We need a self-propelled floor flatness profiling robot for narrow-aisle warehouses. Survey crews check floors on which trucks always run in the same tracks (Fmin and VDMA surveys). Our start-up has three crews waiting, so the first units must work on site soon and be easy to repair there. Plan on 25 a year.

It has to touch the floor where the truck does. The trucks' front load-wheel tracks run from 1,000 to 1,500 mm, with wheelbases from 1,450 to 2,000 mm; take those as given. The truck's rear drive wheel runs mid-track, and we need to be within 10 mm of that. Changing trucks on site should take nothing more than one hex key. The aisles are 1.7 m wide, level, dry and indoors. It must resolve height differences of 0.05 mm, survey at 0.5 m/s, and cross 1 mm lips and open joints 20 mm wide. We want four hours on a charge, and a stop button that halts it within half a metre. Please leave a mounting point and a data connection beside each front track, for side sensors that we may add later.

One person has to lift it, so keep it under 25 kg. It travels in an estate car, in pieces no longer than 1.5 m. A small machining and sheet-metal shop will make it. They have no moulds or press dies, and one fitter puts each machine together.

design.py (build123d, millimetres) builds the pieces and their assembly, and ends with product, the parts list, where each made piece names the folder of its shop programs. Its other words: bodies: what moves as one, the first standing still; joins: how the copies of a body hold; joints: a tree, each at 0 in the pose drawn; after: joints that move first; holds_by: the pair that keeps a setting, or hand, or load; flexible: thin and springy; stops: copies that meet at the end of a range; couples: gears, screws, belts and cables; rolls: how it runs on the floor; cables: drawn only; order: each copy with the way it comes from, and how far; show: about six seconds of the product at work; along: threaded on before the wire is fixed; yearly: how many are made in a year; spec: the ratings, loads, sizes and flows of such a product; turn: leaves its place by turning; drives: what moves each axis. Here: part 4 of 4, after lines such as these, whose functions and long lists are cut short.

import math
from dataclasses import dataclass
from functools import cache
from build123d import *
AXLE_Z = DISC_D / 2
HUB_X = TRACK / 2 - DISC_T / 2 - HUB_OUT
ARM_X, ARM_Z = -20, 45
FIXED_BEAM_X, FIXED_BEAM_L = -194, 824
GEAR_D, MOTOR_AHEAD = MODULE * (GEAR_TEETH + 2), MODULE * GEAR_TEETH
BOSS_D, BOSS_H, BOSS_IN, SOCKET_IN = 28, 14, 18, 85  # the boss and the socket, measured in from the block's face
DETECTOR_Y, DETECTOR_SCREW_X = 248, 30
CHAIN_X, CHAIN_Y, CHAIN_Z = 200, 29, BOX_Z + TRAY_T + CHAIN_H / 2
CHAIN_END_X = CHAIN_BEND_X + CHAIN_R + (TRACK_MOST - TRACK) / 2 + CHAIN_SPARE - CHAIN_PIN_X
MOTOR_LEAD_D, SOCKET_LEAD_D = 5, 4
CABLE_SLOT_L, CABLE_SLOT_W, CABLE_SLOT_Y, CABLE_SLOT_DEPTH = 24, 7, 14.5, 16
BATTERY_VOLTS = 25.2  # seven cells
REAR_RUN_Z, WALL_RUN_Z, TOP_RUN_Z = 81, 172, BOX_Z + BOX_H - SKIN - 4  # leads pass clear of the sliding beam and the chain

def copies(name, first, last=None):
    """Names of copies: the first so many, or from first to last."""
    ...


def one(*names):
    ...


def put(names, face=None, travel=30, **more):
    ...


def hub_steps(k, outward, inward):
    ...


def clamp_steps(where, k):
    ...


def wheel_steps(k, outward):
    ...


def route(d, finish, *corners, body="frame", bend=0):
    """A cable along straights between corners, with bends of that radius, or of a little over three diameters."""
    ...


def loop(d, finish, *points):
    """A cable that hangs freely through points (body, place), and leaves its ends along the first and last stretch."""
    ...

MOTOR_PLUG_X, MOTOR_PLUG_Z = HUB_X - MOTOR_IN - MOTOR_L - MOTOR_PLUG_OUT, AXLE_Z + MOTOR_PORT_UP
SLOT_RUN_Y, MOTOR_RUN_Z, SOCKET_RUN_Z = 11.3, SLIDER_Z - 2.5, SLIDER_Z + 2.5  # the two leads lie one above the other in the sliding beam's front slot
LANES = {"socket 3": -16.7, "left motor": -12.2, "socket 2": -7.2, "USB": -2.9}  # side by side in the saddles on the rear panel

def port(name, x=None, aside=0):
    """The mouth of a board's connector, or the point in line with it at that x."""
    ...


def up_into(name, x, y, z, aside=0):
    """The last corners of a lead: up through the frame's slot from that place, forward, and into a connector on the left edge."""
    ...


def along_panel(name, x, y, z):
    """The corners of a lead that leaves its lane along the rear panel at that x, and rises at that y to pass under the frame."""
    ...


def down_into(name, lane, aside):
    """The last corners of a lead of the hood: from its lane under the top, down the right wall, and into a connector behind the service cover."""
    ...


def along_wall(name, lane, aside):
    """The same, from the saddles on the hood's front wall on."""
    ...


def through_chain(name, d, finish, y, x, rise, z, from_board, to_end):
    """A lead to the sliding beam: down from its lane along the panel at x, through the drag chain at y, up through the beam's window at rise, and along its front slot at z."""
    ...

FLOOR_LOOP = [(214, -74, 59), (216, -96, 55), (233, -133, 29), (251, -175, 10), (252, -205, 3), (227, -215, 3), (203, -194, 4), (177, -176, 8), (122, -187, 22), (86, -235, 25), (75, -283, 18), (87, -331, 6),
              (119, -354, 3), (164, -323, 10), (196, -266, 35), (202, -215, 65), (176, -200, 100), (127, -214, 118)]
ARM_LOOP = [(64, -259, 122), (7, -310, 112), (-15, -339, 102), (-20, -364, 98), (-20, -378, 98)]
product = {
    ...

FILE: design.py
    # Battery 25.2 V, 5 A fuse -> motor board -> main switch (5 A) -> the rails below. The charging jack feeds the battery through a diode, 29.4 V 2 A.
    # Drive rail 25.2 V 3.3 A, cut by the stop button: blocking diode -> two bridges DRV8871 (limit 1.64 A each) -> relay -> right and left motor lead.
    # The relay's coil hangs ahead of the diode, where the motors cannot feed it. Stop button, main switch, fuse or pack drop it at once, and its break contacts put 12 ohms across each motor:
    # 1.5 A at full speed and 92 N per m/s at the discs, which stops the robot from 0.85 m/s in 0.2 m. It works on level floors and has no holding brake; switched off it is carried, or rolled at 0.3 m/s at most.
    # Both motor leads are 2 x 0.25 mm2 for the winding and 4 x 0.14 under a screen for the encoder, wired alike, with a plug at each end. The two leads in the chain are fine-stranded, for bends of four diameters.
    # The controller steers by the discs' speeds, and speeds up and slows down at 0.25 m/s2 at most.
    # Logic rail 25.2 V, 0.5 A fuse -> motor link -> control board (5 V 1 A, 3.3 V): both motors' encoders, which count the distance, through the motor leads; start and mark buttons, both lamps, USB with a TVS array at its header.
    # Sensor rail 12 V 1 A on the sensor board, fed by the sensor link, 0.2 A a lead: the box's inclinometer, the laser detector, socket 3 (the arm's inclinometer)
    # and the spare sockets 1 and 2, on one RS-485 line with a TVS array at each header. Every lead ends in a keyed plug at its board; those of the hood share two, which are pushed in through the service opening once it is home.
    "cables": [
        route(2, "red rubber", (404, 5.5, 50.5), (492, 5.5, 50.5), (492, 5.5, 78), (492, 27, 78), (460, 27, 78), (460, 27, 64)),  # plus to the fuse, 0.75 mm2; both poles have slack to lower the tray
        route(2, "red rubber", (460, 33, 64), (460, 33, 100), (475, 46, 115), *up_into("battery", 530, 46, 115, 2)),
        route(2, "black rubber", (404, 5.5, 45.5), (497, 5.5, 45.5), (497, 46, 45.5), (497, 46, 111), *up_into("battery", 533, 46, 111, -2)),  # minus
        route(4, "black rubber", (537, 12, 164), (537, 50, 164), (526.5, 76, 164), port("stop button", 526.5), port("stop button")),
        route(MOTOR_LEAD_D, "red rubber", (MOTOR_PLUG_X, MOTOR_AHEAD, MOTOR_PLUG_Z), (490, MOTOR_AHEAD, MOTOR_PLUG_Z), (490, 37, 113), *up_into("right motor", 521.5, 37, 113)),
        route(3.5, "black rubber", (268, -8, 58), (268, 5, 58), (268, 5, REAR_RUN_Z), (295, LANES["USB"], REAR_RUN_Z), *along_panel("USB", 411, 37, 125), *up_into("USB", 516, 37, 125)),
        route(3, "grey rubber", (214, -11, 59), (214, 2, 59), (214, 2, REAR_RUN_Z), (232, LANES["socket 3"], REAR_RUN_Z), *along_panel("socket 3", 427, 22, 125), *up_into("socket 3", 516, 28, 125)),
        route(3, "grey rubber", (540, -11, 75), (540, 10, 75), (540, 10, 118), *up_into("socket 1", 531, 28, 124)),
        route(3, "grey rubber", (539, 0, 106), (552, 0, 106), (552, 28, 106), *up_into("inclinometer", 526, 28, 106)),
        route(3, "grey rubber", (530, DETECTOR_Y - 10, port("detector")[2]), port("detector", 530), port("detector")),
        through_chain("socket 2", SOCKET_LEAD_D, "grey rubber", CHAIN_Y + 2.8, 249, CHAIN_END_X + 16, SOCKET_RUN_Z, (*along_panel("socket 2", 415, 28, 120), *up_into("socket 2", 521, 28, 120)),
                      [(SOCKET_IN - HUB_X, y, z) for y, z in ((14, SOCKET_RUN_Z), (14, AXLE_Z), (-11, AXLE_Z))]),
        through_chain("left motor", MOTOR_LEAD_D, "black rubber", CHAIN_Y - 2.3, 243, CHAIN_END_X + 11, MOTOR_RUN_Z, (*along_panel("left motor", 421, 45, 121), *up_into("left motor", 516, 45, 121)),
                      [(x - MOTOR_PLUG_X, y, z) for x, y, z in ((46, CABLE_SLOT_Y, MOTOR_RUN_Z), (38, CABLE_SLOT_Y, 94), (14, MOTOR_AHEAD, MOTOR_PLUG_Z), (0, MOTOR_AHEAD, MOTOR_PLUG_Z))]),
        *[route(2.5, "black rubber", port(a), port(a, 609), port(b, 609), port(b)) for a, b in (("motor link", "to motor board"), ("to sensor board", "sensor link"))],
        route(4, "black rubber", (221, 31, 186), (221, 31, WALL_RUN_Z), (245, 46.5, WALL_RUN_Z), *along_wall("hood power", 46.5, 4)),  # main switch
        route(3, "black rubber", (450, 44, 185), (450, 33, 185), (450, 33, TOP_RUN_Z), *down_into("hood power", 33, -4)),  # charging jack
        *[route(2.5, "black rubber", (x, 31, 196), (x, 31, 190), (x, lane, WALL_RUN_Z), *along_wall("hood controls", lane, aside)) for x, lane, aside in ((265, 42.5, -2), (288, 39.5, 2), (311, 36.5, 6))],
        route(2.5, "black rubber", (184, 40, 114), (205, 40, 114), (205, 50.5, WALL_RUN_Z), *along_wall("hood controls", 50.5, -6)),  # side lamp
        route(1.5, "green rubber", (191, -19, 75), (191, -13, 84), (208, -13, 76), (212, -13, 65)),  # the screens' bond to the panel
        loop(5, "light grey rubber", *[("frame", p) for p in FLOOR_LOOP], *[("arm", p) for p in ARM_LOOP]),
        loop(1.5, "black rubber", ("frame", (282, -30, 58)), ("frame", (287, -31, 66)), ("frame", (294, -32, 115)), ("frame", (298, -33, 163)))],  # lanyard
    "order": [
        put("Fixed beam-1"),
        put(copies("Beam nut", 12) + copies("Gib nut", 2) + copies("Panel nut", 4) + one("Edge nut"), "-X", FIXED_BEAM_L),
        {"group": "chassis", "steps": [
            put("Hub block-1"), *hub_steps(1, "+X", "-X"),
            put(copies("Block dowel", 2), "+Z"), put("Base frame-1", "+Z"), put(copies("Block screw", 4), "+Z"), put(copies("Frame pin", 2), "+Z"),
            put("Laser detector-1", "+Z"), put(copies("Detector screw", 2), "-Z")]},
        put("@chassis", path=[[0, 0, -6], [0, 80, 0]]), put(copies("Frame screw", 3), "-Z"),
        put("Inclinometer-1", "-Z", 60), put(copies("Sensor screw", 4), "-Z"), put("Sensor plug-1", "+X", 10),
        put(copies("Board foot", 4), "+Z"), put("Motor board-1", "+Z"), put(copies("Board spacer", 4), "+Z"), put("Control board-1", "+Z"),
        put(copies("Board spacer", 5, 8), "+Z"), put("Sensor board-1", "+Z"), put(copies("Board screw", 4), "+Z"),
        put("Gib-1", "-Z"), put(copies("Gib screw", 2), "-Z"),
        put("Carriage-1", "-Y", 60), put(copies("Carriage screw", 2), "-Y"), put("Carriage screw-3", "+Z"), put("End cap-1", "-X"),
        put("Rear slot cover-1", "-Y", 10), put(one("Top slot cover", "Handle slot cover"), "+Z", 10), put("Handle-1", "+Z"), put(copies("Top handle screw", 2), "+Z", 40),
        {"group": "slider", "steps": [
            put("Sliding beam-1"), put(copies("Bracket nut", 2), "-X", 110), put("Hitch foot nut-1", "+X", 170), put("End cap-2", "-X"),
            put(copies("Cable grommet", 3), "-Z", 10), put("Left bracket-1", "-Z"), put(copies("Bracket screw", 2), "-Z", 70), *hub_steps(2, "-X", "+X"),
            put("Sensor socket-3", "-Y"), put("Bore plug-1", "+X"), put("Boss-2", "-Y"), put("Boss screw-2", "-Y"),
            {"group": "hitch", "steps": [put("Hitch foot-1"), put("Hitch post-1", "+Z", 35), put(one("Rod end", "Rod end ball"), "-Z")]},
            put("@hitch", "-Z"), put(copies("Hitch screw", 2), "-Z")]},
        put("@slider", "-X", 300), put("Clamp bar-1", "+X", 300), put("Lead slot cover-1", "+Y", 10),
        put("Carriage cheek-1", "+Y"), put(copies("Cheek washer", 2), "+Y"), put(copies("Cheek screw", 2), "+Y"),
        {"group": "end stop", "steps": [put("End plate-1"), put("End pin-1", "-X")]},
        put("@end stop", "+X"), put("End screw-1", "+X"), put(copies("Knob washer", 2), "-Y"), put(copies("Clamp knob", 2), "-Y"),
        {"group": "panel", "steps": [
            put("Rear panel-1"), put(copies("Sensor socket", 2) + one("USB socket", "Stop button", "Cap peg", "Bond screw", "Boss"), "-Y", 50),
            put(one("USB cap", "Boss screw"), "-Y"), put(one("Bond lug") + copies("Wire saddle", 2), "+Y"), put("Bond nut-1", "+Y")]},
        put("@panel", "-Y", 50), put(copies("Panel screw", 4) + copies("Edge screw", 2), "-Y"), put("Handle-2", "-Y"), put(copies("Panel handle screw", 2), "-Y", 60),
        {"group": "floor", "steps": [put("Floor-1"), put(copies("Tray nut", 4), "+Z"), put("Fuse holder-1", "-Z", 40), put("Barrel nut-5", "+Z")]},
        put("@floor", "-Z", 110), put(copies("Floor screw", 5) + copies("Splash screw", 2), "-Z"),
        {"group": "castor", "steps": [put(one("Castor stem", "Castor fork", "Castor wheel")), put("Castor post-1", "+Z", 70)]},
        put("@castor", "-Z", 130), put("Castor washer-1", "+Z"), put("Castor nut-1", "+Z"), put("Chain tray-1", path=[[0, 0, 4], [0, 50, 0]]), put("Chain tray screw-1", "+Z"),
        put(one("Drag chain", "Drag chain end"), path=[[0, 0, 10], [0, 50, 0]]), put(copies("Chain screw", 2), "+Z"), put("Chain foot-1", "+Y"), put(copies("Chain foot screw", 2), "-Z"),
        put("Disc-1", "+X"), put(copies("Disc screw", 3), "+X"), put("Disc-2", "-X"), put(copies("Disc screw", 4, 6), "-X"),
        {"group": "hood", "steps": [
            put("Hood-1"), put(one("Hood wall", "Hood rail"), "-Z", 180),
            put(one("Main switch", "Top lamp") + copies("Push button", 2), "+Z"), put(one("Switch nut") + copies("Barrel nut", 3) + copies("Flat clip", 2), "-Z"), put(copies("Service nut", 2), "-X"),
            put("Side lamp-1", "-X"), put("Barrel nut-4", "+X"), put("Charge jack-1", "+Y"), put(one("Jack nut") + copies("Wire saddle", 3, 4), "-Y", 35)]},
        put("@hood", "+Y", 310), put(copies("Rail screw", 8), "-Y"), put(copies("Hood screw", 2), "+X"),
        put("Service cover-1", "+X", 5), put(copies("Service screw", 2), "+X"),  # after the hood's two plugs
        {"group": "front", "steps": [put("Front plate-1"), put("Screen-1", "-Y")]},
        put("@front", "+Y"), put(copies("Front screw", 3), "+Y"),
        {"group": "battery", "steps": [
            put("Battery tray-1"), put("Battery-1", "+Z", 30), put("Battery pad-1", "+Z"),
            {"group": "strap", "steps": [put("Battery strap-1"), put(copies("Strap nut", 2), "+Z")]},
            put("@strap", "+Z", 85), put(copies("Strap screw", 2), "-Z"), put("Battery plug-1", "+X", 10)]},
        put("@battery", "-Z", 70), put(copies("Tray screw", 4), "-Z"),
        {"group": "arm", "steps": [
            put("Outer tube-1"), put("Inner tube-1", "-Y", 180), put(copies("Tube pin", 2), "+X"),
            {"group": "front rod", "steps": [
                put("Front rod-1"), put("Front guide-1", "-Y"), put("Guide screw-1", "-Y"), put("Hitch nose-1", "+Y"),
                put("Clevis nut-1", "+Y"), put("Clevis-1", "+Y")]},
            put("@front rod", "+Y", 210), *clamp_steps("Front", 1),
            put("Inclinometer-2", "+Z"), put(copies("Sensor screw", 5, 8), "+Z"), put("Sensor plug-2", "+Y"),
            {"group": "bogie", "steps": [
                put("Bogie block-1"), put("Level-1", "+Z"), put("Rear axle-1", "+X", 130), put("Axle set screw-1", "+Z"), *wheel_steps(1, "+X"), *wheel_steps(2, "-X"),
                {"group": "rear rod", "steps": [put("Rear rod-1"), put("Rod nut-1", "-Y"), put("Rear guide-1", "+Y"), put("Guide screw-2", "+Y")]}, put("@rear rod", "+Y")]},
            put("@bogie", "-Y", 365), *clamp_steps("Rear", 2)]},
        put("@arm", "-Y", 40), put(one("Hitch pin", "Hitch pin spring"), "+X", turn={"at": [ARM_X, 0, ARM_Z], "axis": [1, 0, 0], "angle": -45}), put("Sensor plug-3", "-Y")],
    "show": [
        {"move": {"track": 100, "hitch setting": 70, "rear slide": 120, "front slide": 60}, "seconds": 1.5},
        {"light": True, "seconds": 0.5},
        {"move": {"right disc": 720, "left disc": 720}, "seconds": 4, "steady": True}],
    "spec": {"grams": 19000, "volts": BATTERY_VOLTS, "watts": 15, "run_hours": 4},
}
